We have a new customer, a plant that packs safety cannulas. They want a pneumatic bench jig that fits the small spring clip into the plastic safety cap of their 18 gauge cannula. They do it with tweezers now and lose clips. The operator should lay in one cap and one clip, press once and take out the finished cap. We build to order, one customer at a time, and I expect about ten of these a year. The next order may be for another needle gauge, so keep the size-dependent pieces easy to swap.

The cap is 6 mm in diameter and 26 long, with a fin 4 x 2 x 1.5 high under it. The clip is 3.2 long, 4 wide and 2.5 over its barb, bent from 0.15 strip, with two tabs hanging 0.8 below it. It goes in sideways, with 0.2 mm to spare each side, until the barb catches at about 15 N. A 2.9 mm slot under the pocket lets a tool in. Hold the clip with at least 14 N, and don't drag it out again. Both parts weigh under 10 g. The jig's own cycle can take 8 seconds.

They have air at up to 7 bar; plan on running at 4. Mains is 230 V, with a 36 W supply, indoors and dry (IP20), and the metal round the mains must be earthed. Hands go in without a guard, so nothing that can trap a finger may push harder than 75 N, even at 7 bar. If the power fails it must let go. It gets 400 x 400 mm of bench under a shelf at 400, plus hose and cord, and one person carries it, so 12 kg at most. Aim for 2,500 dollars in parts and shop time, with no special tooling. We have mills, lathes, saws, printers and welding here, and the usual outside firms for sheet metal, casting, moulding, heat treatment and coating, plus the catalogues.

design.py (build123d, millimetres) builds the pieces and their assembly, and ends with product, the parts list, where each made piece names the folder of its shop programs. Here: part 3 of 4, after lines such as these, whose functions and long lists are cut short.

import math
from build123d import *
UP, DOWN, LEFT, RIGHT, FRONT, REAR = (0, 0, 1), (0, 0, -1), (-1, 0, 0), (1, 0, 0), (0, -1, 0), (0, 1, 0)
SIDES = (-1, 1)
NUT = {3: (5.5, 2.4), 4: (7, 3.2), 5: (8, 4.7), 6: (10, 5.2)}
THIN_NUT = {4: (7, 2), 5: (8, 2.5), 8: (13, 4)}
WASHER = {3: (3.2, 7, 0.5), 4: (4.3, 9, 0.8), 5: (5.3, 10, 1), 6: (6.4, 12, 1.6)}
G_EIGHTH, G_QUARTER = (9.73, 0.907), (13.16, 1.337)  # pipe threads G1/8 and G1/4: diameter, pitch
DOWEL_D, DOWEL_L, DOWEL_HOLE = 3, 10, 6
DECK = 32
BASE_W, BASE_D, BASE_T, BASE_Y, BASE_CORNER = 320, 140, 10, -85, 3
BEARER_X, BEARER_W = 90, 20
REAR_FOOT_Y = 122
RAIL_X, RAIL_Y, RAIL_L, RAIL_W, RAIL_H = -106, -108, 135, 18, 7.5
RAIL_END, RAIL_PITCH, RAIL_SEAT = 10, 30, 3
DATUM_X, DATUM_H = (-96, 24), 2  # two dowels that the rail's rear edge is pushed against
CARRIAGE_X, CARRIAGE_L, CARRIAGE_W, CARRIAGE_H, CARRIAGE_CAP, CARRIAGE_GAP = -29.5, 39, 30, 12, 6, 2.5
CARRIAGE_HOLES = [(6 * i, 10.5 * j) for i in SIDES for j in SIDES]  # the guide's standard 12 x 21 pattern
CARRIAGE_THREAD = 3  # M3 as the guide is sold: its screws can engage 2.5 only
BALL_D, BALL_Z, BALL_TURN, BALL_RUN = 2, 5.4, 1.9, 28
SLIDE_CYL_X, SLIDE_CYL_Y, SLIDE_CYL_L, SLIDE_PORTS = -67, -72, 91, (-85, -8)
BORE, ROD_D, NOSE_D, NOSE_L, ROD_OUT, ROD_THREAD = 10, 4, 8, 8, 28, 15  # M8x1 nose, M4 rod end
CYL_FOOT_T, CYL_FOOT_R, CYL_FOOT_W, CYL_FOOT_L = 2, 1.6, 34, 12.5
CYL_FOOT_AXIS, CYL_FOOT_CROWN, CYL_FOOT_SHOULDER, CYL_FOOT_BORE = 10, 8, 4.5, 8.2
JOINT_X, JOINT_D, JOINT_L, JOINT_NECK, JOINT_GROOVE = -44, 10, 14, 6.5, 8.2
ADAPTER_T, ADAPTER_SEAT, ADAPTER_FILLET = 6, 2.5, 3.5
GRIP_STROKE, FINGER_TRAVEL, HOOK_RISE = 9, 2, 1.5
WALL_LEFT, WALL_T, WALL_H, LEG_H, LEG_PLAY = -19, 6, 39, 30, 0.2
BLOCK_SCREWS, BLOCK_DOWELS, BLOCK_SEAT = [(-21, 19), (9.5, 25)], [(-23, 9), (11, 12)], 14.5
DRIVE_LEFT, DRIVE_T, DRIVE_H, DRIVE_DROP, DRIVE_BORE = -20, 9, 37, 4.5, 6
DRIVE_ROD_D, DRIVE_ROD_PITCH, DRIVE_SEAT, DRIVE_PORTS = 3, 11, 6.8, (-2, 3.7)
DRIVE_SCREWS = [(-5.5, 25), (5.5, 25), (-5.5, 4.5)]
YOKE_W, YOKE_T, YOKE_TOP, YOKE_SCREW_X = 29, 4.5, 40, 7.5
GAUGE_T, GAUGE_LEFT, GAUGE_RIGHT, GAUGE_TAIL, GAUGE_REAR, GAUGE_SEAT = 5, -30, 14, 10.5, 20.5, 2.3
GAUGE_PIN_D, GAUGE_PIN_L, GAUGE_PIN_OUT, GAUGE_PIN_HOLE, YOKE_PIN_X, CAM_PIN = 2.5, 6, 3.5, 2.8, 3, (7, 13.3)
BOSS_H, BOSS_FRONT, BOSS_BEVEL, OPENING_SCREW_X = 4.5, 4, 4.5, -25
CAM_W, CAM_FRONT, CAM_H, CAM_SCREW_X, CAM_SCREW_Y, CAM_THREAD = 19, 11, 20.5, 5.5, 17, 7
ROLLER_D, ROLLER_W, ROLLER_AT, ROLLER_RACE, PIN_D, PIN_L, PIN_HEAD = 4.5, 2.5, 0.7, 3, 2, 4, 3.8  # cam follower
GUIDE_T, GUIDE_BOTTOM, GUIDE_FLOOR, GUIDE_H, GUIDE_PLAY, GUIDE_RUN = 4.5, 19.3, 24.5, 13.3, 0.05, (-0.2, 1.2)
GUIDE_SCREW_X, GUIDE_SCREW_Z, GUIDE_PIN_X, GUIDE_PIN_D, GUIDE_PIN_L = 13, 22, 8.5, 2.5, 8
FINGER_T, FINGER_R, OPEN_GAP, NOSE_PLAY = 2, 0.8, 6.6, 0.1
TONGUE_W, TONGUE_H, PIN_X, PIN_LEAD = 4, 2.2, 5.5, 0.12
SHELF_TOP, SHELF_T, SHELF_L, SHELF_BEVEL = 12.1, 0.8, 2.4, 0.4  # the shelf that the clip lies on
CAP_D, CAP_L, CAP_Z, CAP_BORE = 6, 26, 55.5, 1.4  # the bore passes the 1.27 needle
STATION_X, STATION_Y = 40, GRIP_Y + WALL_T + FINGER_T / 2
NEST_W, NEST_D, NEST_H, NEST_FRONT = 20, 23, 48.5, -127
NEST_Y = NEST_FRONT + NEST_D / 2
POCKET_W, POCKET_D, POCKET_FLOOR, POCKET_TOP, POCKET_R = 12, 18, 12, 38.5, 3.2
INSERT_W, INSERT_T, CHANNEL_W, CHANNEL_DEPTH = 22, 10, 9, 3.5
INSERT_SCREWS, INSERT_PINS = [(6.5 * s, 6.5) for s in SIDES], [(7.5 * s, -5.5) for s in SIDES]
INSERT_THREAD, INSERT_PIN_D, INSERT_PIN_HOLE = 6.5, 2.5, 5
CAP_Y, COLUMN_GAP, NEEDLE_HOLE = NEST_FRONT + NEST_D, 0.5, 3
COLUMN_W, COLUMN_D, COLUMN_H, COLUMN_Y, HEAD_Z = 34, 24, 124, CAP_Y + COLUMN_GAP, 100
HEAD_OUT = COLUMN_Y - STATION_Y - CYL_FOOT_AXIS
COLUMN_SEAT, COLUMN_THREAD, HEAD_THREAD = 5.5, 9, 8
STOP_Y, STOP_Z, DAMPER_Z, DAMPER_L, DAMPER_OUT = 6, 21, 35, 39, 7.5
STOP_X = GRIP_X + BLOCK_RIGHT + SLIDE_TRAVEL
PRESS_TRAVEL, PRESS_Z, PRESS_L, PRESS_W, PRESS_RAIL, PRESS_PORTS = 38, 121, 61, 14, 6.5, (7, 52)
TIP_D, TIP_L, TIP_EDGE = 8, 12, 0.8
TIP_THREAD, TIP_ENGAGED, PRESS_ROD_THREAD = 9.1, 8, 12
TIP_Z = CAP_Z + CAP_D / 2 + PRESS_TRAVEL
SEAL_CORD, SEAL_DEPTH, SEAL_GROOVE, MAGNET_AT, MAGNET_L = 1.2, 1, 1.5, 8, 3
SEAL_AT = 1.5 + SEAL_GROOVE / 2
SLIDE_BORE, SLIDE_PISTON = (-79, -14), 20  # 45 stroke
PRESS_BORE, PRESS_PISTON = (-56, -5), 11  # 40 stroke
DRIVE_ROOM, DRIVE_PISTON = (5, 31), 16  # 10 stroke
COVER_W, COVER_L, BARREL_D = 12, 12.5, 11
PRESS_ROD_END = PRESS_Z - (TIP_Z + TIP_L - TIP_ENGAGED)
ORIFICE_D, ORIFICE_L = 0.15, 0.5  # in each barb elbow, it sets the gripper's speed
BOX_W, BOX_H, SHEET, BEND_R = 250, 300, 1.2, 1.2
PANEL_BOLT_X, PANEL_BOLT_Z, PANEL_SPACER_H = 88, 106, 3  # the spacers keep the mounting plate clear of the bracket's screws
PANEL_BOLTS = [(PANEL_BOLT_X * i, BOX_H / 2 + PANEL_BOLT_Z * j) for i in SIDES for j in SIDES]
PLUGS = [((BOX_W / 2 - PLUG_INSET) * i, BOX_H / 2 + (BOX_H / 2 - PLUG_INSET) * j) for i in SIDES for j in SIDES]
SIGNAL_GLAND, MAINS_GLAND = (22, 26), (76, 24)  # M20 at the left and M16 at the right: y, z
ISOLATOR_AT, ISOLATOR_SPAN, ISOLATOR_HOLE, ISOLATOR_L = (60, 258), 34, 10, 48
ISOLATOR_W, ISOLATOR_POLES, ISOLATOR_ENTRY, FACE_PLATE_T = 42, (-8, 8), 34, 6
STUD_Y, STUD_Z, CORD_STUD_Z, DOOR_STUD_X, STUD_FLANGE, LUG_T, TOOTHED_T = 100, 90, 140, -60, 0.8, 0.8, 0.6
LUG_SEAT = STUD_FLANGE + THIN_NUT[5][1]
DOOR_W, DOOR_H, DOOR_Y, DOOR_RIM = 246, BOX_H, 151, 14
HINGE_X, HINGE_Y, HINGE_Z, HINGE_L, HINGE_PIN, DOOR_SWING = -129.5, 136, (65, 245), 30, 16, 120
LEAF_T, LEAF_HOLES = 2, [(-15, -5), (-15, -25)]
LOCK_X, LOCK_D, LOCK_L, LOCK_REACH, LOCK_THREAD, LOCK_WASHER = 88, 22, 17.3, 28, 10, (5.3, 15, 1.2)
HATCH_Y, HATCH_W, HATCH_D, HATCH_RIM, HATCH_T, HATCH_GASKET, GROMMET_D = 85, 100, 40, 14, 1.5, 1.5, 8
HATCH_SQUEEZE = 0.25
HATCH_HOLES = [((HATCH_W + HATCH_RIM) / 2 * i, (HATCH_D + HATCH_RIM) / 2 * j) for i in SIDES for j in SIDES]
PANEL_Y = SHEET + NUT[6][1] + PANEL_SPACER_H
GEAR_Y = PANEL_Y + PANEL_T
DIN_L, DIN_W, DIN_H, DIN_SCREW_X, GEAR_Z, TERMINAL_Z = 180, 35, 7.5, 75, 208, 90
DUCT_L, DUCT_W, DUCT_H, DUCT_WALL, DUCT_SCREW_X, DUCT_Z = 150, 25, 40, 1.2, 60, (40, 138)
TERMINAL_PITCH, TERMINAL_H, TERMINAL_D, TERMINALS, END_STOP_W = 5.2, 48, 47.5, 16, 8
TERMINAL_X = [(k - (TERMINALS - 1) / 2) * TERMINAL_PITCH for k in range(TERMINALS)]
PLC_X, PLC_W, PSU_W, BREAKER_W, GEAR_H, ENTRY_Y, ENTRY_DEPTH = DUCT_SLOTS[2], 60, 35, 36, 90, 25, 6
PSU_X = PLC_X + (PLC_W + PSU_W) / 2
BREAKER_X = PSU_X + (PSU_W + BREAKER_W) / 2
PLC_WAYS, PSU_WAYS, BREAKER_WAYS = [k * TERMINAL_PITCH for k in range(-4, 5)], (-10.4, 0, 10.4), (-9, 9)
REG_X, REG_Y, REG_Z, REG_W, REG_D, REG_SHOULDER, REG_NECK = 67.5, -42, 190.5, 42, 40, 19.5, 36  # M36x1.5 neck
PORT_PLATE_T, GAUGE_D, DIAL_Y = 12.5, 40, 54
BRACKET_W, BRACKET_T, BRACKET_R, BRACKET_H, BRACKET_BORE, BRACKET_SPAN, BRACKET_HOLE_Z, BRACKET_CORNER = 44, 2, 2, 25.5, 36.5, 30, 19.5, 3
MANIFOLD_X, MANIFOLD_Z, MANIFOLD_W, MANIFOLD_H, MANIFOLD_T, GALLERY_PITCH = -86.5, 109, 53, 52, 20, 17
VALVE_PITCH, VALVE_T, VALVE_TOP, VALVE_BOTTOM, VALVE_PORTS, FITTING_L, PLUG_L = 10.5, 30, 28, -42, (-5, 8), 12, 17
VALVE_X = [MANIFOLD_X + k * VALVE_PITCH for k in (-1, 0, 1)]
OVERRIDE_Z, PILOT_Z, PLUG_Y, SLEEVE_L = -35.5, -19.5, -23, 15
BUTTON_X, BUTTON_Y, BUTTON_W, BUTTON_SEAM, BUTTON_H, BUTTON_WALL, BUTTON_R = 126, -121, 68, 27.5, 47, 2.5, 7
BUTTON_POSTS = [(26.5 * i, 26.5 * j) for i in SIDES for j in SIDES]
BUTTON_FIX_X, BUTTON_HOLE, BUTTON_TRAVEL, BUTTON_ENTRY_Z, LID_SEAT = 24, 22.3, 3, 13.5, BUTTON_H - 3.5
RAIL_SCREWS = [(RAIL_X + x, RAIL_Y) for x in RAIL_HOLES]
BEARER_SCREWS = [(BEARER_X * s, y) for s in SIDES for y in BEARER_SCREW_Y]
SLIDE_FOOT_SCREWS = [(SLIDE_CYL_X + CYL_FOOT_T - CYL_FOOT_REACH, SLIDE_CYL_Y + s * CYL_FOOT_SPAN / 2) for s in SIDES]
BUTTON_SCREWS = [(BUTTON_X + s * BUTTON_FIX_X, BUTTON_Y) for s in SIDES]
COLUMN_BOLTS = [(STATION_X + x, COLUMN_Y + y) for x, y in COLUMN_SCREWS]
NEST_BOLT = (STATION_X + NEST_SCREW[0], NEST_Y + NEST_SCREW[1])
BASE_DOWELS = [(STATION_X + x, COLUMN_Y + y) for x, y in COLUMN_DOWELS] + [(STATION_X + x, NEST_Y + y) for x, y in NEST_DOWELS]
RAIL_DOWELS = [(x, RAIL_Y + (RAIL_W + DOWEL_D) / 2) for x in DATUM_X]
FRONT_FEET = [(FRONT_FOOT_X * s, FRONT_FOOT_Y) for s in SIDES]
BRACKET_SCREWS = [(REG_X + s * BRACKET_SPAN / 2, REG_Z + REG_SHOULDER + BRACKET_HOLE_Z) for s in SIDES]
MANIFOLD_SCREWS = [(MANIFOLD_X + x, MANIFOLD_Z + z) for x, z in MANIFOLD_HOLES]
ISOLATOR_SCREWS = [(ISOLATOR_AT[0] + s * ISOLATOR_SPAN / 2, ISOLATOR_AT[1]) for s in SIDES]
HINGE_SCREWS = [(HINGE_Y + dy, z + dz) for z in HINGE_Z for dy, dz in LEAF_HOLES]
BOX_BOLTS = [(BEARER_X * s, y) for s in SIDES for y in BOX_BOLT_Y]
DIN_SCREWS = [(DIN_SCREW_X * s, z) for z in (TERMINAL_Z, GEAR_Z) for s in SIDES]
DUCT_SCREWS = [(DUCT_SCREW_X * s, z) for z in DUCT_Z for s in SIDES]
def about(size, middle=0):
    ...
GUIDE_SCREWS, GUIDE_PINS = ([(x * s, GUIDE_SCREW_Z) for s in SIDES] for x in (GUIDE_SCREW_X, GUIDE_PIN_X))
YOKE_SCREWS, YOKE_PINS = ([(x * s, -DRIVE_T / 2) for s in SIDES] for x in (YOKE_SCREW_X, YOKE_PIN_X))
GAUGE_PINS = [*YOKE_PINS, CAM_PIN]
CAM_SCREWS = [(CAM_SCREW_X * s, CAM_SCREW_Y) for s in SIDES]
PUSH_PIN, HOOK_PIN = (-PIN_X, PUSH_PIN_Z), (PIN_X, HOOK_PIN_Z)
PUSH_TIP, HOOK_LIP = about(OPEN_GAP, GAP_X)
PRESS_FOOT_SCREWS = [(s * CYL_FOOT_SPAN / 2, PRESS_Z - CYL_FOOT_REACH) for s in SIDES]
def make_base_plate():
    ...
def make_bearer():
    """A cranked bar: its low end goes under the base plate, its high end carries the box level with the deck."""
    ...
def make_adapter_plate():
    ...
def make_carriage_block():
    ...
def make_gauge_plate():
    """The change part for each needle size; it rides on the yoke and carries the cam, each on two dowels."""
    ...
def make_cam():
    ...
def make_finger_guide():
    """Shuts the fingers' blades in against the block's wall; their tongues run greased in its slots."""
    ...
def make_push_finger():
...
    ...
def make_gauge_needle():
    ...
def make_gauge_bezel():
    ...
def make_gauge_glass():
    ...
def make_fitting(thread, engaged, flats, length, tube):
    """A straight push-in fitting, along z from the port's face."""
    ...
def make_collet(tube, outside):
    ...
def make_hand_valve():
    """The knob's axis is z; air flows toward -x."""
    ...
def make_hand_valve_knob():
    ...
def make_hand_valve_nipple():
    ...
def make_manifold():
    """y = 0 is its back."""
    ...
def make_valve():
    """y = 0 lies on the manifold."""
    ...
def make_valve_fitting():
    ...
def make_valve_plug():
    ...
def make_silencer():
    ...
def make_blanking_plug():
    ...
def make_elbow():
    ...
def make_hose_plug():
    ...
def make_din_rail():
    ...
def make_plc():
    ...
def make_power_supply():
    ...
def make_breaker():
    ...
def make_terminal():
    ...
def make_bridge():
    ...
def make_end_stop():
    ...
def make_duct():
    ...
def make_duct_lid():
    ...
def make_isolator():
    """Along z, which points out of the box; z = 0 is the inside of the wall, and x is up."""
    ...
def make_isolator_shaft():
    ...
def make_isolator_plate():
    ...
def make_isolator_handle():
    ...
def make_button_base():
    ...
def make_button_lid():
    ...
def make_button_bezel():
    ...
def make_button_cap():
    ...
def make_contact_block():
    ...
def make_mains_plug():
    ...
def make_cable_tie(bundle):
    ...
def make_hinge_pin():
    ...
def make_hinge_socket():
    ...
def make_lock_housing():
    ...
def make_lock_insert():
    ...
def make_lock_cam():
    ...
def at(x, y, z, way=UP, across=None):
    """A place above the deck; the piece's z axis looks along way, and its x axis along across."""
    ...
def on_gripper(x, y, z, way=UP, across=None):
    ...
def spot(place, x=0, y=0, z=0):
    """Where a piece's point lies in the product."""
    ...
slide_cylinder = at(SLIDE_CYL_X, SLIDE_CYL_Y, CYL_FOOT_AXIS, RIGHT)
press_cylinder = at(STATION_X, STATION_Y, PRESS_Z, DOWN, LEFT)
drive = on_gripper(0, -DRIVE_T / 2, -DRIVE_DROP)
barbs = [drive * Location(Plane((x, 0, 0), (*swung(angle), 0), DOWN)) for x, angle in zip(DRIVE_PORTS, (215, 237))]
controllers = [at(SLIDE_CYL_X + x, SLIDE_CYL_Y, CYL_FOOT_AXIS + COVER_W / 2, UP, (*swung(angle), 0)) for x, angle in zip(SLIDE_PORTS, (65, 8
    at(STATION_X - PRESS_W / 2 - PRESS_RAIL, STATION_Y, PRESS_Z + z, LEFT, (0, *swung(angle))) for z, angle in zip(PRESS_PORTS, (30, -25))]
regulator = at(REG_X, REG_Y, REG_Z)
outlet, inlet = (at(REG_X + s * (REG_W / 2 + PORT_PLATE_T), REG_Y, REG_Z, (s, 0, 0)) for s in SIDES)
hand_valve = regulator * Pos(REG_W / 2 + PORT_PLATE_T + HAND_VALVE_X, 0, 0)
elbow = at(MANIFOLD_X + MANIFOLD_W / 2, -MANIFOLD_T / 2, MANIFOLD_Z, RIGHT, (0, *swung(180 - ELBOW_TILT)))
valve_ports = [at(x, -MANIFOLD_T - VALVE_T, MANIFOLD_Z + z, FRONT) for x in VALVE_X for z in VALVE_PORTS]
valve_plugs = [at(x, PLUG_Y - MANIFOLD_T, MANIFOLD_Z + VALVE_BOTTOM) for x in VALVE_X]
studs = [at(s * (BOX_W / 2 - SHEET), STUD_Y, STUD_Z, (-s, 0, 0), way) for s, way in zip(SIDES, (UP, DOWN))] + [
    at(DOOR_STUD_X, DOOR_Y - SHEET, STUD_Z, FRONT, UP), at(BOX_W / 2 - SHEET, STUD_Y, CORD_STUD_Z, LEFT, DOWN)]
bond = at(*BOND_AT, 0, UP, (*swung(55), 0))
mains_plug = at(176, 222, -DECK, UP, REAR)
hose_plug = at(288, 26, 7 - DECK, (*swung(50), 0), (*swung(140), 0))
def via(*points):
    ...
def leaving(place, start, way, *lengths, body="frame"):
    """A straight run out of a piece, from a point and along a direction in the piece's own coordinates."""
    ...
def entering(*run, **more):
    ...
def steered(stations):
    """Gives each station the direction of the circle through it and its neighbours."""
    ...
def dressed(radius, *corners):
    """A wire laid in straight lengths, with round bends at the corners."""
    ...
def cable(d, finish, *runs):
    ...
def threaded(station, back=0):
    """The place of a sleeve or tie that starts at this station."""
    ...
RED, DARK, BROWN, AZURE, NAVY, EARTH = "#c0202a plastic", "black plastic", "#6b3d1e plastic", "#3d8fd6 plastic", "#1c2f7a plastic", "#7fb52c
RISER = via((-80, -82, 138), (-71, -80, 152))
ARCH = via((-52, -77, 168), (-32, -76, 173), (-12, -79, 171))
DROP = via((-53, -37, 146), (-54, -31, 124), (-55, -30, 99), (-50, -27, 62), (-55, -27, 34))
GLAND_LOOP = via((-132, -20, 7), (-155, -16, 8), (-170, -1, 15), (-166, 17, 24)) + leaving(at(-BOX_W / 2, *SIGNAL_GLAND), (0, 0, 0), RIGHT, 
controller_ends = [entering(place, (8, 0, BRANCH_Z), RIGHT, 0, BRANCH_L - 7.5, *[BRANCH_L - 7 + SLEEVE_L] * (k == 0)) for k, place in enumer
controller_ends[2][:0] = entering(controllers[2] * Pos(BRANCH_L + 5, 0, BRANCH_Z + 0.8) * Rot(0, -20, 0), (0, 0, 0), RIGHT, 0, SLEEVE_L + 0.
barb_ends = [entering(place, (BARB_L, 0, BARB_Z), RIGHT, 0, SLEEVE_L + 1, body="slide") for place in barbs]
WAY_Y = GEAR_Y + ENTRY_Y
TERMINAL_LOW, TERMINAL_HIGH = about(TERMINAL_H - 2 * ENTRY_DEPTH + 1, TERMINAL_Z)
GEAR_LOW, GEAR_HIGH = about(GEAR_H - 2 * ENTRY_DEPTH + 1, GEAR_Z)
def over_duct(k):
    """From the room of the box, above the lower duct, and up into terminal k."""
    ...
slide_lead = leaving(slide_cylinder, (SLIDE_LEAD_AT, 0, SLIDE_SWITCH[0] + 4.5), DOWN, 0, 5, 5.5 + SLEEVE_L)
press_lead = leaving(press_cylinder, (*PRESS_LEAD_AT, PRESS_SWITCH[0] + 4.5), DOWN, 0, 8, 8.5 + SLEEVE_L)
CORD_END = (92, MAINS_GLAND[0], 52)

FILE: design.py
POLE_X = BOX_W / 2 - SHEET - ISOLATOR_ENTRY
POLE_LOW, POLE_HIGH = about(ISOLATOR_W - 2 * ENTRY_DEPTH + 1, ISOLATOR_AT[1])
lug_mouths = [(stud, (10.5, 0, LUG_SEAT + 2.2), RIGHT, 0, 6) for stud in studs]
box_wires = [
    cable(7, "#5c6068 plastic", leaving(mains_plug, (0, 11, 10), FRONT, 0, 13), via((204, 209, -10), (207, 178, 16), (196, 132, 21), (175, 88, 23)),
          leaving(at(BOX_W / 2, *MAINS_GLAND), (0, 0, 0), LEFT, -24, 8), leaving(at(*CORD_END), (0, 0, 0), UP, 0)),
    *[wire for s, finish in zip(SIDES, (BROWN, AZURE)) for wire in (
        cable(2, finish, leaving(at(*CORD_END), (-1, 1.2 * s, 0), UP, 0), leaving(at(POLE_X, ISOLATOR_AT[0] + ISOLATOR_POLES[s > 0], POLE_LOW), (0, 0, 0), UP, -110, -ENTRY_DEPTH, 0)),
        cable(2, finish, dressed(7, (POLE_X, ISOLATOR_AT[0] + ISOLATOR_POLES[s > 0], POLE_HIGH), (POLE_X, ISOLATOR_AT[0] + ISOLATOR_POLES[s > 0], 288),
                                 (BREAKER_X - BREAKER_WAYS[s > 0], WAY_Y, 288), (BREAKER_X - BREAKER_WAYS[s > 0], WAY_Y, GEAR_HIGH))),
        cable(2, finish, dressed(7, (BREAKER_X - BREAKER_WAYS[s > 0], WAY_Y, GEAR_LOW), (BREAKER_X - BREAKER_WAYS[s > 0], WAY_Y, 154.5 + 1.1 * s),
                                 (PSU_X + s * PSU_WAYS[-1], WAY_Y, 154.5 + 1.1 * s), (PSU_X + s * PSU_WAYS[-1], WAY_Y, GEAR_LOW))))],
    *[cable(1.5, finish, dressed(6, (PSU_X + PSU_WAYS[k], WAY_Y, GEAR_HIGH), (PSU_X + PSU_WAYS[k], WAY_Y, 261 + 3 * k),
                                 (PLC_X + PLC_WAYS[-1 - k], WAY_Y, 261 + 3 * k), (PLC_X + PLC_WAYS[-1 - k], WAY_Y, GEAR_HIGH))) for k, finish in enumerate((RED, NAVY))],
    *[cable(1.5, NAVY, dressed(5, (TERMINAL_X[2 * n], WAY_Y, TERMINAL_HIGH), (TERMINAL_X[2 * n], WAY_Y, 134 - 2 * n + 6),
                               (PLC_X + PLC_WAYS[2 * n], WAY_Y, 134 - 2 * n + 6), (PLC_X + PLC_WAYS[2 * n], WAY_Y, GEAR_LOW))) for n in range(3)],
    *[cable(1.5, NAVY, dressed(5, (TERMINAL_X[6 + 2 * n], WAY_Y, TERMINAL_HIGH), (TERMINAL_X[6 + 2 * n], WAY_Y, 132), (-60, WAY_Y + 3 + 2 * n, 132), (-88 - 2 * n, WAY_Y + 3 + 2 * n, 132),
                               (-88 - 2 * n, WAY_Y, 261 + 2 * n), (PLC_X + PLC_WAYS[n], WAY_Y, 261 + 2 * n), (PLC_X + PLC_WAYS[n], WAY_Y, GEAR_HIGH))) for n in range(3)],
    cable(1.5, RED, dressed(5, (TERMINAL_X[12], WAY_Y, TERMINAL_HIGH), (TERMINAL_X[12], WAY_Y, 142), (PLC_X + PLC_WAYS[6], WAY_Y, 142), (PLC_X + PLC_WAYS[6], WAY_Y, GEAR_LOW))),
    cable(1.5, NAVY, dressed(5, (TERMINAL_X[13], WAY_Y, TERMINAL_HIGH), (TERMINAL_X[13], WAY_Y, 117), (TERMINAL_X[12] + 1.7, WAY_Y, 123), (TERMINAL_X[12] + 1.7, WAY_Y, 145),
                             (PLC_X + PLC_WAYS[8], WAY_Y, 145), (PLC_X + PLC_WAYS[8], WAY_Y, GEAR_LOW))),
    cable(2, EARTH, leaving(at(*CORD_END), (1.2, 0, 0), UP, 0), via((96, 90, 74), (100, 116, 92), (114, 112, 108)), entering(*lug_mouths[3])),
    cable(2, EARTH, leaving(*lug_mouths[1]), via((110, 104, 56), (70, 92, 57)), over_duct(15)),
    cable(2, EARTH, leaving(bond, (10.5, 0, TOOTHED_T + 2.2), RIGHT, 0, 6), via((44, -3, -3), (38, 20, -12), (10, 62, -18)), leaving(at(0, HATCH_Y, 0), (0, 0, 0), UP, -7, 8), via((14, 82, 42)), over_duct(14)),
    cable(2, EARTH, leaving(*lug_mouths[0]), via((-114, 102, 135), (-92, 112, 160)), entering(*lug_mouths[2], body="door")),
]

sleeves = [threaded(run[0], -0.5) for run in barb_ends] + [threaded(controller_ends[k][0]) for k in (0, 2)] + [
    threaded(run[1], -0.3) for run in (slide_lead, press_lead)] + [plug * Pos(0, 0, -PLUG_L - 1 - SLEEVE_L) for plug in valve_plugs]
ties = [threaded(steered(spine)[k], 1.25) * Rot(0, 0, lock) for spine, k, lock in ((ARCH, 2, 0), (DROP, 2, -50), (DROP, 4, -50), (GLAND_LOOP, 1, 0), (GLAND_LOOP, 2, 0), (GLAND_LOOP, 3, 90))]
valve_tie = threaded(steered(RISER)[1], 1.25)


if __name__ == "__main__":
    nut3, nut4, nut5, nut6 = (make_nut(d, *NUT[d]) for d in (3, 4, 5, 6))
    thin_nut4, thin_nut5, thin_nut8 = (make_nut(d, *THIN_NUT[d]) for d in (4, 5, 8))
    washer3, washer4, washer5, washer6 = (make_ring(*WASHER[d]) for d in (3, 4, 5, 6))
    dowel, piston_seal, rod_seal = make_dowel(DOWEL_D, DOWEL_L), make_o_ring(BORE), make_o_ring(ROD_D + 2 * SEAL_DEPTH)
    magnet, cylinder_foot = make_ring(BORE - 3, BORE - 0.4, MAGNET_L), make_cylinder_foot()
    W3, W4, W5, W6 = (WASHER[d][2] for d in (3, 4, 5, 6))

    feet = FRONT_FEET + [(BEARER_X * s, REAR_FOOT_Y) for s in SIDES]
    carriage = at(CARRIAGE_X, RAIL_Y, 0)
    slide_piston = slide_cylinder * Pos(0, 0, SLIDE_BORE[0] + SLIDE_PISTON)
    press_piston = press_cylinder * Pos(0, 0, PRESS_BORE[0] + PRESS_PISTON)
    drive_piston = drive * Pos(0, 0, DRIVE_ROOM[1] - GRIP_STROKE)
    fingers = on_gripper(0, WALL_T, GUIDE_FLOOR)
    finger_pins = [on_gripper(x, WALL_T + FINGER_T + TONGUE_H, GUIDE_FLOOR + z, REAR) for x, z in (HOOK_PIN, PUSH_PIN)]
    rollers = [spot(pin, z=ROLLER_AT + ROLLER_W / 2) for pin in finger_pins]
    clip = fingers * Pos(PUSH_TIP, FINGER_T / 2, SHELF_TOP)

    boss_top = YOKE_TOP + GAUGE_T + BOSS_H
    damper = at(STATION_X - NEST_W / 2, COLUMN_Y + STOP_Y, DAMPER_Z, RIGHT)
    gauge = at(REG_X, REG_Y, REG_Z, FRONT)
    gallery = [MANIFOLD_Z + k * GALLERY_PITCH for k in (-1, 0, 1)]
    isolator = at(BOX_W / 2, *ISOLATOR_AT, RIGHT)
    lock = at(LOCK_X, DOOR_Y, BOX_H / 2, REAR)
    button = at(BUTTON_X, BUTTON_Y, BUTTON_H)
    button_gland = at(BUTTON_X, BUTTON_Y + BUTTON_W / 2, BUTTON_ENTRY_Z, REAR)
    hatch_holes = [(x, y + HATCH_Y) for x, y in HATCH_HOLES]
    hatch_z = HATCH_SQUEEZE - HATCH_GASKET - HATCH_T
    end_stops = [(TERMINAL_X[-1] * s + s * (TERMINAL_PITCH + END_STOP_W) / 2, TERMINAL_Z) for s in SIDES] + [
        (PLC_X - (PLC_W + END_STOP_W) / 2, GEAR_Z), (BREAKER_X + (BREAKER_W + END_STOP_W) / 2, GEAR_Z)]

    def copies(piece, places):
        return [place * piece for place in places]

    assembly = Compound(children=[
        at(0, BASE_Y, 0) * make_base_plate(),  # Base plate-1
        *copies(make_bearer(), [at(BEARER_X * s, 0, 0) for s in SIDES]),  # Bearer
        *copies(make_sunk_screw(20), [at(x, y, -0.1) for x, y in BEARER_SCREWS]),  # Bearer screw
        *copies(make_foot_pad(), [at(x, y, -DECK) for x, y in feet]),  # Foot pad
        *copies(make_foot_stem(), [at(x, y, -DECK) for x, y in feet]),  # Foot stem
        *copies(thin_nut8, [at(x, y, -BASE_T, DOWN) for x, y in feet]),  # Foot nut
        *copies(dowel, [at(x, y, -DOWEL_L / 2) for x, y in BASE_DOWELS]),  # Base dowel
        *copies(dowel, [at(x, y, DATUM_H - DOWEL_L) for x, y in RAIL_DOWELS]),  # Rail dowel

        at(RAIL_X, RAIL_Y, 0) * make_rail(),  # Rail-1
        *copies(make_cap_screw(3, 10), [at(x, y, RAIL_SEAT) for x, y in RAIL_SCREWS]),  # Rail screw
        carriage * make_carriage(),  # Carriage-1
        *copies(make_carriage_cap(), [carriage, carriage * Rot(0, 0, 180)]),  # Carriage cap
        *copies(make_ball_chain(), [carriage * Pos(0, s * (RAIL_W / 2 + BALL_TURN), BALL_Z) for s in SIDES]),  # Ball chain
        at(SLIDE_CYL_X + CYL_FOOT_T, SLIDE_CYL_Y, 0, UP, REAR) * cylinder_foot,  # Cylinder foot-1
        *copies(washer4, [at(x, y, CYL_FOOT_T) for x, y in SLIDE_FOOT_SCREWS]),  # Slide foot washer
        *copies(make_cap_screw(4, 10), [at(x, y, CYL_FOOT_T + W4) for x, y in SLIDE_FOOT_SCREWS]),  # Slide foot screw
        slide_cylinder * make_slide_cylinder(),  # Slide cylinder-1
        slide_piston * make_slide_rod(),  # Slide rod-1
        slide_piston * Pos(0, 0, -SEAL_AT) * piston_seal,  # Slide piston seal-1
        slide_piston * Pos(0, 0, -MAGNET_AT) * magnet,  # Slide magnet-1
        slide_cylinder * Pos(0, 0, SLIDE_BORE[1] + SEAL_AT) * rod_seal,  # Slide rod seal-1
        slide_cylinder * make_slide_switch(),  # Slide reed switch-1
        slide_cylinder * make_switch_band(),  # Switch band-1
        slide_cylinder * Pos(0, 0, CYL_FOOT_T) * Rot(0, 0, 30) * thin_nut8,  # Nose nut-1
        at(JOINT_X - JOINT_L / 2, SLIDE_CYL_Y, CYL_FOOT_AXIS, LEFT) * thin_nut4,  # Rod nut-1
        at(JOINT_X, SLIDE_CYL_Y, CYL_FOOT_AXIS, RIGHT) * make_rod_joint(),  # Rod joint-1
        carriage * Pos(0, 0, CARRIAGE_H) * make_adapter_plate(),  # Adapter plate-1
        *copies(make_cap_screw(3, 5), [carriage * Pos(x, y, CARRIAGE_H + ADAPTER_SEAT) for x, y in CARRIAGE_HOLES]),  # Adapter screw
        *copies(dowel, [on_gripper(x, y, -DOWEL_L / 2) for x, y in BLOCK_DOWELS]),  # Block dowel

        on_gripper(0, 0, 0) * make_carriage_block(),  # Carriage block-1
        *copies(make_cap_screw(4, 20), [on_gripper(x, y, BLOCK_SEAT) for x, y in BLOCK_SCREWS]),  # Block screw
        drive * make_gripper_drive(),  # Gripper drive-1
        drive * make_yoke(),  # Yoke-1
        *copies(make_guide_bush(), [drive * Pos(s * DRIVE_ROD_PITCH, 0, DRIVE_H) for s in SIDES]),  # Guide bush
        drive_piston * Pos(0, 0, -SEAL_AT) * make_o_ring(DRIVE_BORE),  # Gripper piston seal-1
        drive_piston * Pos(0, 0, -MAGNET_AT) * make_ring(DRIVE_BORE - 3, DRIVE_BORE - 0.4, MAGNET_L),  # Gripper magnet-1
        drive * Pos(0, 0, DRIVE_ROOM[1] + SEAL_AT) * make_o_ring(3 + 2 * SEAL_DEPTH),  # Gripper rod seal-1
        *copies(make_barb_elbow(), barbs),  # Barb elbow
        *copies(make_cap_screw(2, 10), [on_gripper(x, -DRIVE_SEAT, z, FRONT) for x, z in DRIVE_SCREWS]),  # Drive screw
        fingers * make_hook_finger(),  # Hook finger-1
        fingers * make_push_finger(),  # Push finger-1
        *copies(make_finger_pin(), finger_pins),  # Finger pin
        *copies(make_ring(ROLLER_RACE + 0.04, ROLLER_D, ROLLER_W), [pin * Pos(0, 0, ROLLER_AT) for pin in finger_pins]),  # Finger roller
        clip * make_safety_clip(),  # Safety clip-1
        *copies(make_dowel(GUIDE_PIN_D, GUIDE_PIN_L), [on_gripper(x, WALL_T - GUIDE_PIN_L / 2, z, REAR) for x, z in GUIDE_PINS]),  # Guide dowel
        fingers * make_finger_guide(),  # Finger guide-1
        *copies(make_cap_screw(3, 10), [on_gripper(x, WALL_T + GUIDE_T, z, REAR) for x, z in GUIDE_SCREWS]),  # Guide screw
        on_gripper(0, 0, YOKE_TOP) * make_cam(),  # Cam-1
        on_gripper(0, 0, YOKE_TOP) * make_gauge_plate(),  # Gauge plate-1
        *copies(make_dowel(GAUGE_PIN_D, GAUGE_PIN_L), [on_gripper(x, y, YOKE_TOP - GAUGE_PIN_OUT) for x, y in GAUGE_PINS]),  # Gauge dowel
        *copies(make_cap_screw(2.5, 6), [on_gripper(x, y, YOKE_TOP + GAUGE_SEAT) for x, y in YOKE_SCREWS]),  # Yoke screw
        on_gripper(0, CAM_SCREW_Y, YOKE_TOP - DOWEL_HOLE) * make_dowel(DOWEL_D, 20),  # Cam dowel-1
        *copies(washer3, [on_gripper(x, y, boss_top) for x, y in CAM_SCREWS]),  # Cam washer
        *copies(make_cap_screw(3, 16), [on_gripper(x, y, boss_top + W3) for x, y in CAM_SCREWS]),  # Cam screw
        on_gripper(OPENING_SCREW_X, -DRIVE_T / 2, LEG_H + 20) * make_set_screw(3, 20),  # Opening screw-1
        on_gripper(OPENING_SCREW_X, -DRIVE_T / 2, YOKE_TOP + GAUGE_T) * washer3,  # Opening washer-1
        on_gripper(OPENING_SCREW_X, -DRIVE_T / 2, YOKE_TOP + GAUGE_T + W3) * nut3,  # Opening nut-1

        at(STATION_X, NEST_Y, 0) * make_nest_block(),  # Nest block-1
        at(*NEST_BOLT, POCKET_FLOOR) * washer5,  # Nest washer-1
        at(*NEST_BOLT, POCKET_FLOOR + W5) * make_cap_screw(5, 20),  # Nest screw-1
        at(STATION_X, NEST_Y, NEST_H) * make_nest_insert(),  # Nest insert-1
        *copies(make_dowel(INSERT_PIN_D, 12), [at(STATION_X + x, NEST_Y + y, NEST_H - 4) for x, y in INSERT_PINS]),  # Insert dowel
        *copies(make_cap_screw(3, 12), [at(STATION_X + x, NEST_Y + y, NEST_H + INSERT_T - CHANNEL_DEPTH) for x, y in INSERT_SCREWS]),  # Insert screw
        at(STATION_X, CAP_Y, CAP_Z) * make_safety_cap(),  # Safety cap-1
        at(STATION_X, COLUMN_Y, 0) * make_column(),  # Column-1
        *copies(make_cap_screw(5, 12), [at(x, y, COLUMN_SEAT - BASE_T, DOWN) for x, y in COLUMN_BOLTS]),  # Column screw
        at(STOP_X + 30, COLUMN_Y + STOP_Y, STOP_Z, RIGHT) * make_set_screw(5, 30),  # Stop screw-1
        at(STATION_X + NEST_W / 2, COLUMN_Y + STOP_Y, STOP_Z, RIGHT, REAR) * nut5,  # Stop nut-1
        damper * make_damper(),  # Shock absorber-1
        damper * make_damper_rod(),  # Shock absorber rod-1
        damper * Pos(0, 0, NEST_W) * Rot(0, 0, 30) * thin_nut8,  # Shock absorber nut-1
        at(STATION_X, COLUMN_Y - HEAD_OUT, PRESS_Z, FRONT, LEFT) * cylinder_foot,  # Cylinder foot-2
        *copies(make_button_screw(8), [at(STATION_X + x, COLUMN_Y - HEAD_OUT - CYL_FOOT_T, z, FRONT) for x, z in PRESS_FOOT_SCREWS]),  # Press foot screw
        press_cylinder * make_press_cylinder(),  # Press cylinder-1
        press_piston * make_press_rod(),  # Press rod-1
        press_piston * Pos(0, 0, -SEAL_AT) * piston_seal,  # Press piston seal-1
        press_piston * Pos(0, 0, -MAGNET_AT) * magnet,  # Press magnet-1
        press_cylinder * Pos(0, 0, PRESS_BORE[1] + SEAL_AT) * rod_seal,  # Press rod seal-1
        press_cylinder * make_press_switch(),  # Press reed switch-1
        press_cylinder * Pos(0, 0, CYL_FOOT_T) * thin_nut8,  # Nose nut-2
        at(STATION_X, STATION_Y, TIP_Z + TIP_L) * thin_nut4,  # Rod nut-2
        at(STATION_X, STATION_Y, TIP_Z) * make_press_tip(),  # Press tip-1
        *copies(make_controller_body(), controllers),  # Speed controller
        *copies(make_controller_stem(), controllers),  # Controller stem

        at(0, 0, 0) * make_box_shell(),  # Box shell-1
        at(0, 0, 0) * make_box_floor(),  # Box floor-1
        at(0, 0, BOX_H, DOWN, LEFT) * make_box_roof(),  # Box roof-1
        *copies(washer6, [at(x, y, SHEET) for x, y in BOX_BOLTS]),  # Box washer
        *copies(make_cap_screw(6, 12), [at(x, y, SHEET + W6) for x, y in BOX_BOLTS]),  # Box screw
        *copies(make_wall_plug(), [at(x, 0, z, FRONT) for x, z in PLUGS]),  # Wall plug
        *copies(make_dome_bolt(), [at(x, 0, z, FRONT) for x, z in PANEL_BOLTS]),  # Dome bolt
        *copies(nut6, [at(x, SHEET, z, REAR) for x, z in PANEL_BOLTS]),  # Spacer nut
        *copies(make_ring(6.4, 12, PANEL_SPACER_H), [at(x, PANEL_Y - PANEL_SPACER_H, z, REAR) for x, z in PANEL_BOLTS]),  # Panel spacer
        at(0, HATCH_Y, HATCH_SQUEEZE / 2 - HATCH_GASKET) * make_gland_gasket(),  # Gland gasket-1
        at(0, HATCH_Y, hatch_z) * make_gland_plate(),  # Gland plate-1
        at(0, HATCH_Y, hatch_z) * make_grommet(),  # Grommet-1
        *copies(make_button_screw(10), [at(x, y, hatch_z, DOWN) for x, y in hatch_holes]),  # Gland plate screw
        *copies(make_ring(4.3, 8, TOOTHED_T), [at(x, y, SHEET) for x, y in hatch_holes]),  # Gland plate washer
        *copies(nut4, [at(x, y, SHEET + TOOTHED_T) for x, y in hatch_holes]),  # Gland plate nut
        at(-BOX_W / 2, *SIGNAL_GLAND, LEFT, REAR) * make_gland(20, 26, 27, 13),  # Signal gland-1
        at(SHEET - BOX_W / 2, *SIGNAL_GLAND, RIGHT) * make_nut(20, 26, 5),  # Signal gland nut-1
        at(BOX_W / 2, *MAINS_GLAND, RIGHT) * make_gland(16, 19, 23, 7.2),  # Mains gland-1
        at(BOX_W / 2 - SHEET, *MAINS_GLAND, LEFT) * make_nut(16, 22, 5),  # Mains gland nut-1
        *copies(make_stud(), studs),  # Earth stud
        *copies(thin_nut5, [stud * Pos(0, 0, STUD_FLANGE) for stud in studs]),  # Earth seat nut
        *copies(make_lug(5.3), [stud * Pos(0, 0, LUG_SEAT) for stud in studs]),  # Earth lug
        *copies(make_ring(5.3, 9.2, TOOTHED_T), [stud * Pos(0, 0, LUG_SEAT + LUG_T) for stud in studs]),  # Earth washer
        *copies(nut5, [stud * Pos(0, 0, LUG_SEAT + LUG_T + TOOTHED_T) for stud in studs]),  # Earth nut
        bond * make_ring(4.3, 8, TOOTHED_T),  # Base lug washer-1
        bond * Pos(0, 0, TOOTHED_T) * make_lug(4.3),  # Base lug-1
        bond * Pos(0, 0, LUG_T + TOOTHED_T) * make_pan_screw(8),  # Base lug screw-1

        *copies(make_hinge_pin(), [at(HINGE_X, HINGE_Y, z) for z in HINGE_Z]),  # Hinge pin
        *copies(make_button_screw(6), [at(-BOX_W / 2 - LEAF_T, y, z, LEFT) for y, z in HINGE_SCREWS]),  # Hinge screw
        *copies(make_clinch_nut(), [at(SHEET - BOX_W / 2, y, z, RIGHT) for y, z in HINGE_SCREWS]),  # Hinge nut
        *copies(make_hinge_socket(), [at(HINGE_X, HINGE_Y, z) for z in HINGE_Z]),  # Hinge socket
        at(0, DOOR_Y, BOX_H / 2) * make_door(),  # Door-1
        at(0, DOOR_Y - SHEET, BOX_H / 2, FRONT) * make_door_gasket(),  # Door gasket-1
        lock * make_lock_housing(),  # Lock housing-1
        lock * make_lock_insert(),  # Lock insert-1
        lock * Pos(0, 0, -SHEET - 5) * make_nut(LOCK_D, 26, 5),  # Lock nut-1
        lock * Pos(0, 0, -LOCK_L - 2.5) * make_lock_cam(),  # Lock cam-1
        lock * Pos(0, 0, -LOCK_L - 2.5 - LOCK_WASHER[2]) * make_ring(*LOCK_WASHER),  # Lock washer-1
        lock * Pos(0, 0, -LOCK_L - 2.5 - LOCK_WASHER[2]) * Rot(180, 0, 0) * make_cap_screw(5, 10),  # Lock screw-1

        at(0, PANEL_Y, BOX_H / 2) * make_mounting_plate(),  # Mounting plate-1
        *copies(nut6, [at(x, GEAR_Y, z, REAR) for x, z in PANEL_BOLTS]),  # Panel nut
        *copies(make_din_rail(), [at(0, GEAR_Y, z) for z in (TERMINAL_Z, GEAR_Z)]),  # DIN rail
        *copies(make_button_screw(6), [at(x, GEAR_Y + 1, z, REAR) for x, z in DIN_SCREWS]),  # DIN rail screw
        *copies(make_duct(), [at(0, GEAR_Y, z) for z in DUCT_Z]),  # Duct
        *copies(make_button_screw(6), [at(x, GEAR_Y + DUCT_WALL, z, REAR) for x, z in DUCT_SCREWS]),  # Duct screw
        *copies(make_duct_lid(), [at(0, GEAR_Y, z) for z in DUCT_Z]),  # Duct lid
        at(PLC_X, GEAR_Y, GEAR_Z) * make_plc(),  # Controller-1
        at(PSU_X, GEAR_Y, GEAR_Z) * make_power_supply(),  # Power supply-1
        at(BREAKER_X, GEAR_Y, GEAR_Z) * make_breaker(),  # Breaker-1
        *copies(make_terminal(), [at(x, GEAR_Y, TERMINAL_Z) for x in TERMINAL_X[:-2]]),  # Terminal
        *copies(make_terminal(), [at(x, GEAR_Y, TERMINAL_Z) for x in TERMINAL_X[-2:]]),  # Earth terminal
        at(0, GEAR_Y + TERMINAL_D, TERMINAL_Z) * make_bridge(),  # Terminal bridge-1
        *copies(make_end_stop(), [at(x, GEAR_Y, z) for x, z in end_stops]),  # End stop
        isolator * Pos(0, 0, -SHEET) * make_isolator(),  # Isolator-1
        isolator * Pos(0, 0, -SHEET) * make_isolator_shaft(),  # Isolator shaft-1
        isolator * make_isolator_plate(),  # Isolator plate-1
        *copies(make_pan_screw(12), [at(BOX_W / 2 + FACE_PLATE_T - 3.5, y, z, RIGHT) for y, z in ISOLATOR_SCREWS]),  # Isolator screw
        isolator * make_isolator_handle(),  # Isolator handle-1
        mains_plug * make_mains_plug(),  # Mains plug-1

        at(REG_X, 0, REG_Z + REG_SHOULDER) * make_regulator_bracket(),  # Regulator bracket-1
        *copies(washer4, [at(x, -BRACKET_T, z, FRONT) for x, z in BRACKET_SCREWS]),  # Bracket washer
        *copies(make_cap_screw(4, 10), [at(x, -BRACKET_T - W4, z, FRONT) for x, z in BRACKET_SCREWS]),  # Bracket screw
        *copies(make_clinch_nut(), [at(x, SHEET, z, REAR) for x, z in BRACKET_SCREWS + MANIFOLD_SCREWS]),  # Wall nut
        regulator * make_regulator_body(),  # Regulator body-1
        regulator * make_regulator_piston(),  # Regulator piston-1
        regulator * Pos(0, 0, 16) * make_ring(11, 16, 38),  # Regulator spring-1
        regulator * Pos(0, 0, -19) * make_ring(7, 8.6, 10),  # Poppet spring-1
        regulator * make_regulator_knob(),  # Regulator knob-1
        *copies(make_port_plate(), [at(REG_X + s * REG_W / 2, REG_Y, REG_Z, (s, 0, 0)) for s in SIDES]),  # Port plate
        regulator * make_filter_element(),  # Filter element-1
        regulator * make_bowl(),  # Bowl-1
        regulator * make_bowl_guard(),  # Bowl guard-1
        regulator * make_drain(),  # Drain-1
        regulator * Pos(0, 0, REG_SHOULDER + BRACKET_T) * make_ring_nut(),  # Ring nut-1
        gauge * make_gauge_case(),  # Gauge case-1
        gauge * make_gauge_dial(),  # Gauge dial-1
        gauge * Rot(0, 0, 157.5) * make_gauge_needle(),  # Gauge needle-1
        gauge * make_gauge_bezel(),  # Gauge bezel-1
        gauge * make_gauge_glass(),  # Gauge glass-1
        outlet * make_fitting(G_QUARTER[0], 8, 15, 13, 6),  # Outlet fitting-1
        outlet * Pos(0, 0, 13) * make_collet(6, 12),  # Outlet collet-1
        inlet * make_hand_valve_nipple(),  # Hand valve nipple-1
        hand_valve * make_hand_valve(),  # Hand valve-1
        hand_valve * make_hand_valve_knob(),  # Hand valve knob-1
        hand_valve * Pos(25, 0, 0) * Rot(0, 90, 0) * make_collet(8, 14),  # Hand valve collet-1
        hose_plug * make_hose_plug(),  # Hose plug-1

        at(MANIFOLD_X, 0, MANIFOLD_Z) * make_manifold(),  # Manifold-1
        *copies(make_cap_screw(4, 25), [at(x, -MANIFOLD_T, z, FRONT) for x, z in MANIFOLD_SCREWS]),  # Manifold screw
        *copies(make_valve(), [at(x, -MANIFOLD_T, MANIFOLD_Z) for x in VALVE_X]),  # Solenoid valve
        *copies(make_dowel(4, 1.2), [at(x, 1 - MANIFOLD_T - VALVE_T, MANIFOLD_Z + OVERRIDE_Z, FRONT) for x in VALVE_X]),  # Override button
        *copies(make_valve_plug(), valve_plugs),  # Valve plug
        *copies(make_valve_fitting(), valve_ports),  # Valve fitting
        *copies(make_collet(4, 9), [port * Pos(0, 0, FITTING_L - 3) for port in valve_ports]),  # Valve collet
        *copies(make_blanking_plug(), [at(MANIFOLD_X - MANIFOLD_W / 2, -MANIFOLD_T / 2, z, LEFT) for z in gallery]),  # Blanking plug
        *copies(make_silencer(), [at(MANIFOLD_X + MANIFOLD_W / 2, -MANIFOLD_T / 2, z, RIGHT) for z in gallery[::2]]),  # Silencer
        elbow * make_elbow(),  # Supply elbow-1

        at(BUTTON_X, BUTTON_Y, 0) * make_button_base(),  # Button box base-1
        *copies(make_pan_screw(10), [at(x, y, BUTTON_WALL) for x, y in BUTTON_SCREWS]),  # Button box screw
        button_gland * make_gland(12, 15, 19, 4.2),  # Button gland-1
        button_gland * Pos(0, 0, -BUTTON_WALL - 4) * make_nut(12, 17, 4),  # Button gland nut-1
        at(BUTTON_X, BUTTON_Y, 0) * make_button_lid(),  # Button box lid-1
        *copies(make_pan_screw(25), [at(BUTTON_X + x, BUTTON_Y + y, LID_SEAT) for x, y in BUTTON_POSTS]),  # Lid screw
        button * make_button_bezel(),  # Button bezel-1
        button * make_button_cap(),  # Start button-1
        button * Pos(0, 0, -BUTTON_WALL - 5) * make_nut(22, 27, 5),  # Button nut-1
        button * make_contact_block(),  # Contact block-1

        *copies(make_ring(4.2, 5, SLEEVE_L), sleeves),  # Marker sleeve
        *copies(make_cable_tie(10.2), ties),  # Cable tie
        valve_tie * make_cable_tie(12.6),  # Long cable tie-1
    ])

    def made(folder, material, finish, **more):
        return {"folder": folder, "material": material, "finish": finish, **more}

    def bought(name, finish, material=None, grams=None, threads=(), **more):
        given = {"bought": name, "finish": finish, "material": material, "grams": grams, "threads": list(threads), **more}
        return {word: value for word, value in given.items() if value}

    def standard(name, finish="stainless steel"):
        return {"bought": name, "finish": finish}

    def male(d, pitch, z0, z1):
        return {"male": True, "d": d, "pitch": pitch, "from": [0, 0, z0], "to": [0, 0, z1]}

    def female(d, pitch, start, way, length):
        return {"male": False, "d": d, "pitch": pitch, "from": list(start), "to": [a + b * length for a, b in zip(start, way)]}

    def nut_thread(d, pitch, height):
        return [female(d, pitch, (0, 0, 0), UP, height)]

    def each(name, count, first=1):
        return [f"{name}-{k}" for k in range(first, first + count)]

    def one(*names):
        return [f"{name}-1" for name in names]

    def put(names, way=None, travel=None, **more):
        step = {"put": [names] if isinstance(names, str) else names, **more}
        return {**step, "from": list(way), "travel": travel} if way else step

    def from_door(way, travel):
        return [[travel * v for v in way], [0, DOOR_Y + 10, 0]]

    def group(name, *steps):
        return {"group": name, "steps": list(steps)}

    def joined(names, others, how):
        """Joins each copy to its partner, or all to one."""
        return [[name, others if isinstance(others, str) else others[k], how] for k, name in enumerate(names)]

    ALUMINIUM, STEEL, STAINLESS, BRONZE = "aluminium 6061-T6", "steel DC01", "stainless steel 303", "phosphor bronze"
    GREY, WHITE, BLACK, BLUE, PALE = "#c6c6bc paint", "#e8e8e4 plastic", "black plastic", "#1474d4 plastic", "#c4c6ca plastic"
    GUIDE_SET = "miniature linear guide 9 wide, rail 135 with carriage"
    SLIDE_CYL = "double-acting air cylinder 10 x 45, magnetic piston, with reed switch 24 V"
    PRESS_CYL = "double-acting pin air cylinder 10 x 40, magnetic piston, with reed switch 24 V"
    GRIP_CYL = "double-acting miniature guided air cylinder 6 x 10"
    FOLLOWER = "miniature needle-bearing cam follower 4.5 x 2.5, M2 stud"
    CONTROLLER = "one-way flow control elbow M5 for 4 mm tube"
    DAMPER = "shock absorber M8x1, 6 mm stroke, spring return"
    REGULATOR = "filter regulator G1/4, 0.5 to 12 bar, 5 micron, manual drain"
    GAUGE = "pressure gauge 40 mm, 0 to 16 bar, G1/8"
    HAND_VALVE = "3/2 hand valve R1/4 for 8 mm hose, detented"
    OUTLET = "push-in fitting G1/4 for 6 mm tube"
    VALVES = "valve manifold G1/8 with three 5/2 spring-return solenoid valves 24 V 0.55 W"
    ISOLATOR = "rotary isolator switch, 2 pole, 230 V 16 A, detented"
    BUTTON = "spring-return push button 22 mm"
    LOCK = "quarter-turn cam lock M22, detented"
    FOOT = "levelling foot M8, 32 mm rubber pad"

    slide_unit = one("Slide cylinder", "Slide rod", "Slide piston seal", "Slide magnet", "Slide rod seal", "Slide reed switch", "Switch band")
    press_unit = one("Press cylinder", "Press rod", "Press piston seal", "Press magnet", "Press rod seal", "Press reed switch")
    drive_unit = one("Gripper drive", "Yoke", "Gripper piston seal", "Gripper magnet", "Gripper rod seal") + each("Guide bush", 2)
    carriage_unit = ["Carriage-1", *each("Carriage cap", 2), *each("Ball chain", 2)]
    regulator_unit = one("Regulator body", "Regulator piston", "Regulator spring", "Poppet spring", "Regulator knob", "Filter element", "Bowl", "Bowl guard", "Drain") + each("Port plate", 2)

    valve_unit = ["Manifold-1", *each("Solenoid valve", 3), *each("Override button", 3), *each("Valve plug", 3), *each("Valve fitting", 6), *each("Valve collet", 6)]
    terminals = each("Terminal", TERMINALS - 2) + each("Earth terminal", 2)
    earth_stack = ("Earth seat nut", "Earth lug", "Earth washer", "Earth nut")
    switchgear = one("Controller", "Power supply", "Breaker")

    product = {
        "name": "Pneumatic cannula safety assembly jig",
        "yearly": 10,
        "pieces": {
            "Base plate": made("base_plate", ALUMINIUM, "aluminium"),
            "Bearer": made("bearer", ALUMINIUM, "aluminium"),
            "Adapter plate": made("adapter_plate", ALUMINIUM, "aluminium"),
            "Carriage block": made("carriage_block", ALUMINIUM, "aluminium"),
            "Gauge plate": made("gauge_plate", STAINLESS, "stainless steel", threads=[female(3, 0.5, (OPENING_SCREW_X, -DRIVE_T / 2, 0), UP, GAUGE_T)]),
            "Cam": made("cam", "alloy steel 42CrMo4", "blackened steel"),
            "Finger guide": made("finger_guide", BRONZE, "bronze"),
            "Hook finger": made("hook_finger", "case-hardening steel 16MnCr5", "blackened steel"),
            "Push finger": made("push_finger", "case-hardening steel 16MnCr5", "blackened steel"),
            "Rod joint": made("rod_joint", STAINLESS, "stainless steel"),
            "Cylinder foot": made("cylinder_foot", "mild steel S235", "nickel"),
            "Nest block": made("nest_block", ALUMINIUM, "aluminium"),
            "Nest insert": made("nest_insert", STAINLESS, "stainless steel"),
            "Column": made("column", ALUMINIUM, "aluminium"),
            "Press tip": made("press_tip", "acetal (POM)", WHITE, threads=[female(ROD_D, 0.7, (0, 0, TIP_L), DOWN, TIP_THREAD)]),
            "Box shell": made("box_shell", STEEL, GREY),
            "Box floor": made("box_floor", STEEL, GREY),
            "Box roof": made("box_roof", STEEL, GREY),
            "Door": made("door", STEEL, GREY),
            "Door gasket": made("door_gasket", "foam", "black rubber"),
            "Gland plate": made("gland_plate", STEEL, "zinc steel"),
            "Gland gasket": made("gland_gasket", "rubber EPDM", "black rubber"),
            "Mounting plate": made("mounting_plate", STEEL, "#d9502a paint"),
            "Regulator bracket": made("regulator_bracket", "mild steel S235", "zinc steel"),

            "Rail": bought(GUIDE_SET, "steel", "hardened shaft steel", 125),
            "Carriage": bought(GUIDE_SET, "steel", "hardened shaft steel", 34, [female(3, 0.5, (x, y, CARRIAGE_H), DOWN, CARRIAGE_THREAD) for x, y in CARRIAGE_HOLES]),
            "Carriage cap": bought(GUIDE_SET, BLACK, "acetal (POM)", 1),
            "Ball chain": bought(GUIDE_SET, "chrome", "bearing steel 100Cr6", 1),
            "Slide cylinder": bought(SLIDE_CYL, "stainless steel", "stainless steel 304", 28,
                                     [male(NOSE_D, 1, 0, NOSE_L)] + [female(5, 0.8, (COVER_W / 2, 0, z), LEFT, 3.3) for z in SLIDE_PORTS]),
            "Slide rod": bought(SLIDE_CYL, "chrome", "stainless steel 304", 12, [male(ROD_D, 0.7, *(ROD_OUT - SLIDE_BORE[0] - SLIDE_PISTON - z for z in (ROD_THREAD, 0)))]),
            "Slide piston seal": bought(SLIDE_CYL, "black rubber", "rubber NBR"),
            "Slide rod seal": bought(SLIDE_CYL, "black rubber", "rubber NBR"),
            "Slide magnet": bought(SLIDE_CYL, "blackened steel", grams=0.4),
            "Slide reed switch": bought(SLIDE_CYL, BLACK, "PBT-GF30", 4),
            "Switch band": bought(SLIDE_CYL, "stainless steel", "stainless steel 304", 2),
            "Press cylinder": bought(PRESS_CYL, "#9a9894 paint", ALUMINIUM, 34,
                                     [male(NOSE_D, 1, 0, NOSE_L)] + [female(5, 0.8, (PRESS_W / 2 + PRESS_RAIL, 0, -z), LEFT, 4) for z in PRESS_PORTS]),
            "Press rod": bought(PRESS_CYL, "chrome", "stainless steel 304", 9, [male(ROD_D, 0.7, *(PRESS_ROD_END - PRESS_BORE[0] - PRESS_PISTON - z for z in (PRESS_ROD_THREAD, 0)))]),
            "Press piston seal": bought(PRESS_CYL, "black rubber", "rubber NBR"),
            "Press rod seal": bought(PRESS_CYL, "black rubber", "rubber NBR"),
            "Press magnet": bought(PRESS_CYL, "blackened steel", grams=0.4),
            "Press reed switch": bought(PRESS_CYL, BLACK, "PBT-GF30", 2),
            "Gripper drive": bought(GRIP_CYL, "#93a6b8 paint", ALUMINIUM, 26, [female(3, 0.5, (x, 0, 0), UP, 3.5) for x in DRIVE_PORTS]),
            "Yoke": bought(GRIP_CYL, "stainless steel", "stainless steel 304", 18,
                           [female(2.5, 0.45, (s * YOKE_SCREW_X, 0, YOKE_TOP + DRIVE_DROP), DOWN, YOKE_T) for s in SIDES]),
            "Gripper piston seal": bought(GRIP_CYL, "black rubber", "rubber NBR"),
            "Gripper rod seal": bought(GRIP_CYL, "black rubber", "rubber NBR"),
            "Gripper magnet": bought(GRIP_CYL, "blackened steel", grams=0.2),
            "Guide bush": bought(GRIP_CYL, "bronze", "sintered bronze", 1),
            "Finger pin": bought(FOLLOWER, "steel", "bearing steel 100Cr6", threads=[male(PIN_D, 0.4, -PIN_L, 0)]),
            "Finger roller": bought(FOLLOWER, "steel", "bearing steel 100Cr6"),
            "Barb elbow": bought(f"swivel barb elbow M3 for 4 mm tube, with fixed orifice {ORIFICE_D}", "nickel", "brass C360", 1, [male(3, 0.5, -3, 0)]),
            "Speed controller": bought(CONTROLLER, WHITE, "PBT-GF30", 2),
            "Controller stem": bought(CONTROLLER, "nickel", "brass C360", 4, [male(5, 0.8, -3, 0)]),
            "Shock absorber": bought(DAMPER, "blackened steel", "steel C45", 12, [male(8, 1, 0, DAMPER_L - 5)]),
            "Shock absorber rod": bought(DAMPER, "chrome", "steel C45", 3),
            "Safety cap": bought("cannula safety cap, 18 gauge", "#dcdcd8 plastic", "PP", prop=True),  # the needle is threaded through afterwards
            "Safety clip": bought("cannula safety spring clip, 18 gauge", "stainless steel", "stainless spring steel 301", prop=True, flexible=True),

            "Regulator body": bought(REGULATOR, "#b9bcc2 paint", "zinc", 240, [male(REG_NECK, 1.5, REG_SHOULDER, 29), female(*G_EIGHTH, (0, -REG_D / 2 - 4, 0), REAR, 9),
                                                                              female(12, 1, (0, 0, -19), UP, 9), female(32, 1, (0, 0, -19), UP, 6)]),
            "Regulator piston": bought(REGULATOR, WHITE, "acetal (POM)", 5),
            "Regulator spring": bought(REGULATOR, "steel", "spring steel", 16),
            "Poppet spring": bought(REGULATOR, "stainless steel", "stainless spring steel 301", 0.5),
            "Regulator knob": bought(REGULATOR, BLUE, "acetal (POM)", 15),
            "Port plate": bought(REGULATOR, "black paint", "zinc", 42, [female(*G_QUARTER, (0, 0, PORT_PLATE_T), DOWN, 10)]),
            "Filter element": bought(REGULATOR, "bronze", "sintered bronze", 20, [male(12, 1, -19, -12)]),
            "Bowl": bought(REGULATOR, "#2c2f33 plastic", "PC", 20, [male(32, 1, -19, -13)]),
            "Bowl guard": bought(REGULATOR, "#b9bcc2 paint", ALUMINIUM, 50),
            "Drain": bought(REGULATOR, BLUE, "acetal (POM)", 3),
            "Ring nut": bought("regulator ring nut M36x1.5", BLACK, "PA6-GF30", 4, nut_thread(REG_NECK, 1.5, 7)),
            "Gauge case": bought(GAUGE, BLACK, "ABS", 50, [male(*G_EIGHTH, 17, 27)]),
            "Gauge dial": bought(GAUGE, "white paint", "aluminium 5052-H32", 2),
            "Gauge needle": bought(GAUGE, "#1474d4 paint", "aluminium 5052-H32", 0.2),
            "Gauge bezel": bought(GAUGE, "chrome", "ABS", 1),
            "Gauge glass": bought(GAUGE, "clear", "PC", 2),
            "Outlet fitting": bought(OUTLET, "nickel", "brass C360", 17, [male(*G_QUARTER, -8, 0)]),
            "Outlet collet": bought(OUTLET, BLUE, "acetal (POM)"),
            "Hand valve": bought(HAND_VALVE, WHITE, "PBT-GF30", 20),
            "Hand valve knob": bought(HAND_VALVE, "#3f8fdc plastic", "acetal (POM)", 4),
            "Hand valve nipple": bought(HAND_VALVE, "nickel", "brass C360", 16, [male(*G_QUARTER, -8, 1)]),
            "Hand valve collet": bought(HAND_VALVE, PALE, "acetal (POM)"),
            "Hose plug": bought("air coupling plug 7.2 for 8 mm hose", "nickel", "brass C360", 25),
            "Manifold": bought(VALVES, "aluminium", "aluminium 6063-T6", 110,
                               [female(*G_EIGHTH, (s * MANIFOLD_W / 2, -MANIFOLD_T / 2, z - MANIFOLD_Z), (-s, 0, 0), 8) for s in SIDES for z in gallery]),
            "Solenoid valve": bought(VALVES, "#d8d9d6 paint", ALUMINIUM, 48, [female(5, 0.8, (0, -VALVE_T, z), REAR, 5) for z in VALVE_PORTS]),
            "Override button": bought(VALVES, BLUE, "acetal (POM)"),
            "Valve plug": bought(VALVES, BLACK, "PA6", 3),
            "Valve fitting": bought(VALVES, "nickel", "brass C360", 3, [male(5, 0.8, -4, 0)]),
            "Valve collet": bought(VALVES, BLUE, "acetal (POM)"),
            "Blanking plug": bought("blanking plug G1/8", "zinc steel", "free-cutting steel 11SMnPb30", 7, [male(*G_EIGHTH, -6, 0)]),
            "Silencer": bought("porous silencer G1/8", WHITE, "HDPE", 3, [male(*G_EIGHTH, -6, 0)]),
            "Supply elbow": bought("swivel push-in elbow G1/8 for 6 mm tube", BLACK, "PBT-GF30", 14, [male(*G_EIGHTH, -6, 0)]),

            "Controller": bought("programmable controller 24 V 6 W, 8 inputs, 6 outputs of 0.5 A", "#4a4d52 plastic", "PC-ABS V0", 220),
            "Power supply": bought("DIN rail power supply 230 V to 24 V 1.5 A 36 W", "#5b6470 plastic", "PC-ABS V0", 130),
            "Breaker": bought("miniature circuit breaker, 2 pole, 230 V 2 A", WHITE, "PA6 V0", 240),
            "Terminal": bought("DIN rail terminal block 2.5 mm2", "#a9aaa4 plastic", "PA6 V0", 8),
            "Earth terminal": bought("DIN rail earth terminal block 2.5 mm2", "#7fb52c plastic", "PA6 V0", 14),
            "Terminal bridge": bought("plug-in terminal bridge, 7 way", "#c0281e plastic", "copper", 6),
            "End stop": bought("DIN rail end clamp", "#a9aaa4 plastic", "PA6", 9),
            "DIN rail": bought("DIN rail 35 x 7.5, slotted, 180 long", "zinc steel", "galvanised steel DX51D"),
            "Duct": bought("slotted wiring duct 25 x 40, 150 long", "#8d9298 plastic", "PVC"),
            "Duct lid": bought("wiring duct lid 25, 150 long", "#8d9298 plastic", "PVC"),
            "Isolator": bought(ISOLATOR, BLACK, "PA6 V0", 110, [female(4, 0.7, (0, s * ISOLATOR_SPAN / 2, 0), DOWN, 10) for s in SIDES]),
            "Isolator shaft": bought(ISOLATOR, "zinc steel", "zinc", 15),
            "Isolator plate": bought("isolator front plate 46 x 46", "#e2c21c plastic", "PC", 12),
            "Isolator handle": bought("isolator handle for 6 mm shaft", "#a3141c plastic", "PA6", 8),
            "Mains plug": bought("mains plug BS 1363, 230 V, fused 3 A", WHITE, "PC V0", 55),
            "Signal gland": bought("cable gland M20x1.5", PALE, "PA6", 12, [male(20, 1.5, -8, 0)]),
            "Signal gland nut": bought("gland lock nut M20x1.5", PALE, "PA6", threads=nut_thread(20, 1.5, 5)),
            "Mains gland": bought("cable gland M16x1.5 with cord grip", PALE, "PA6", 7, [male(16, 1.5, -8, 0)]),
            "Mains gland nut": bought("gland lock nut M16x1.5", PALE, "PA6", threads=nut_thread(16, 1.5, 5)),
            "Button gland": bought("cable gland M12x1.5", BLACK, "PA6", 4, [male(12, 1.5, -8, 0)]),
            "Button gland nut": bought("gland lock nut M12x1.5", BLACK, "PA6", threads=nut_thread(12, 1.5, 4)),
            "Grommet": bought("rubber grommet 8 x 4", "black rubber", "rubber EPDM"),
            "Earth stud": bought("flanged weld stud M5x16, ISO 13918 PT", "copper", "mild steel S235", threads=[male(5, 0.8, STUD_FLANGE, 16)]),
            "Earth lug": bought("ring terminal M5", "brass", "copper"),
            "Earth washer": bought("toothed lock washer M5", "zinc steel", "spring steel"),
            "Base lug washer": bought("toothed lock washer M4", "zinc steel", "spring steel"),
            "Gland plate washer": bought("toothed lock washer M4", "zinc steel", "spring steel"),
            "Base lug": bought("ring terminal M4", "nickel", "copper"),
            "Button box base": bought("push-button enclosure base 68 x 68", BLACK, "PC", threads=[female(4, 0.7, (x, y, BUTTON_SEAM), DOWN, 14) for x, y in BUTTON_POSTS]),
            "Button box lid": bought("push-button enclosure lid 68 x 68, one 22.3 hole", WHITE, "PC"),
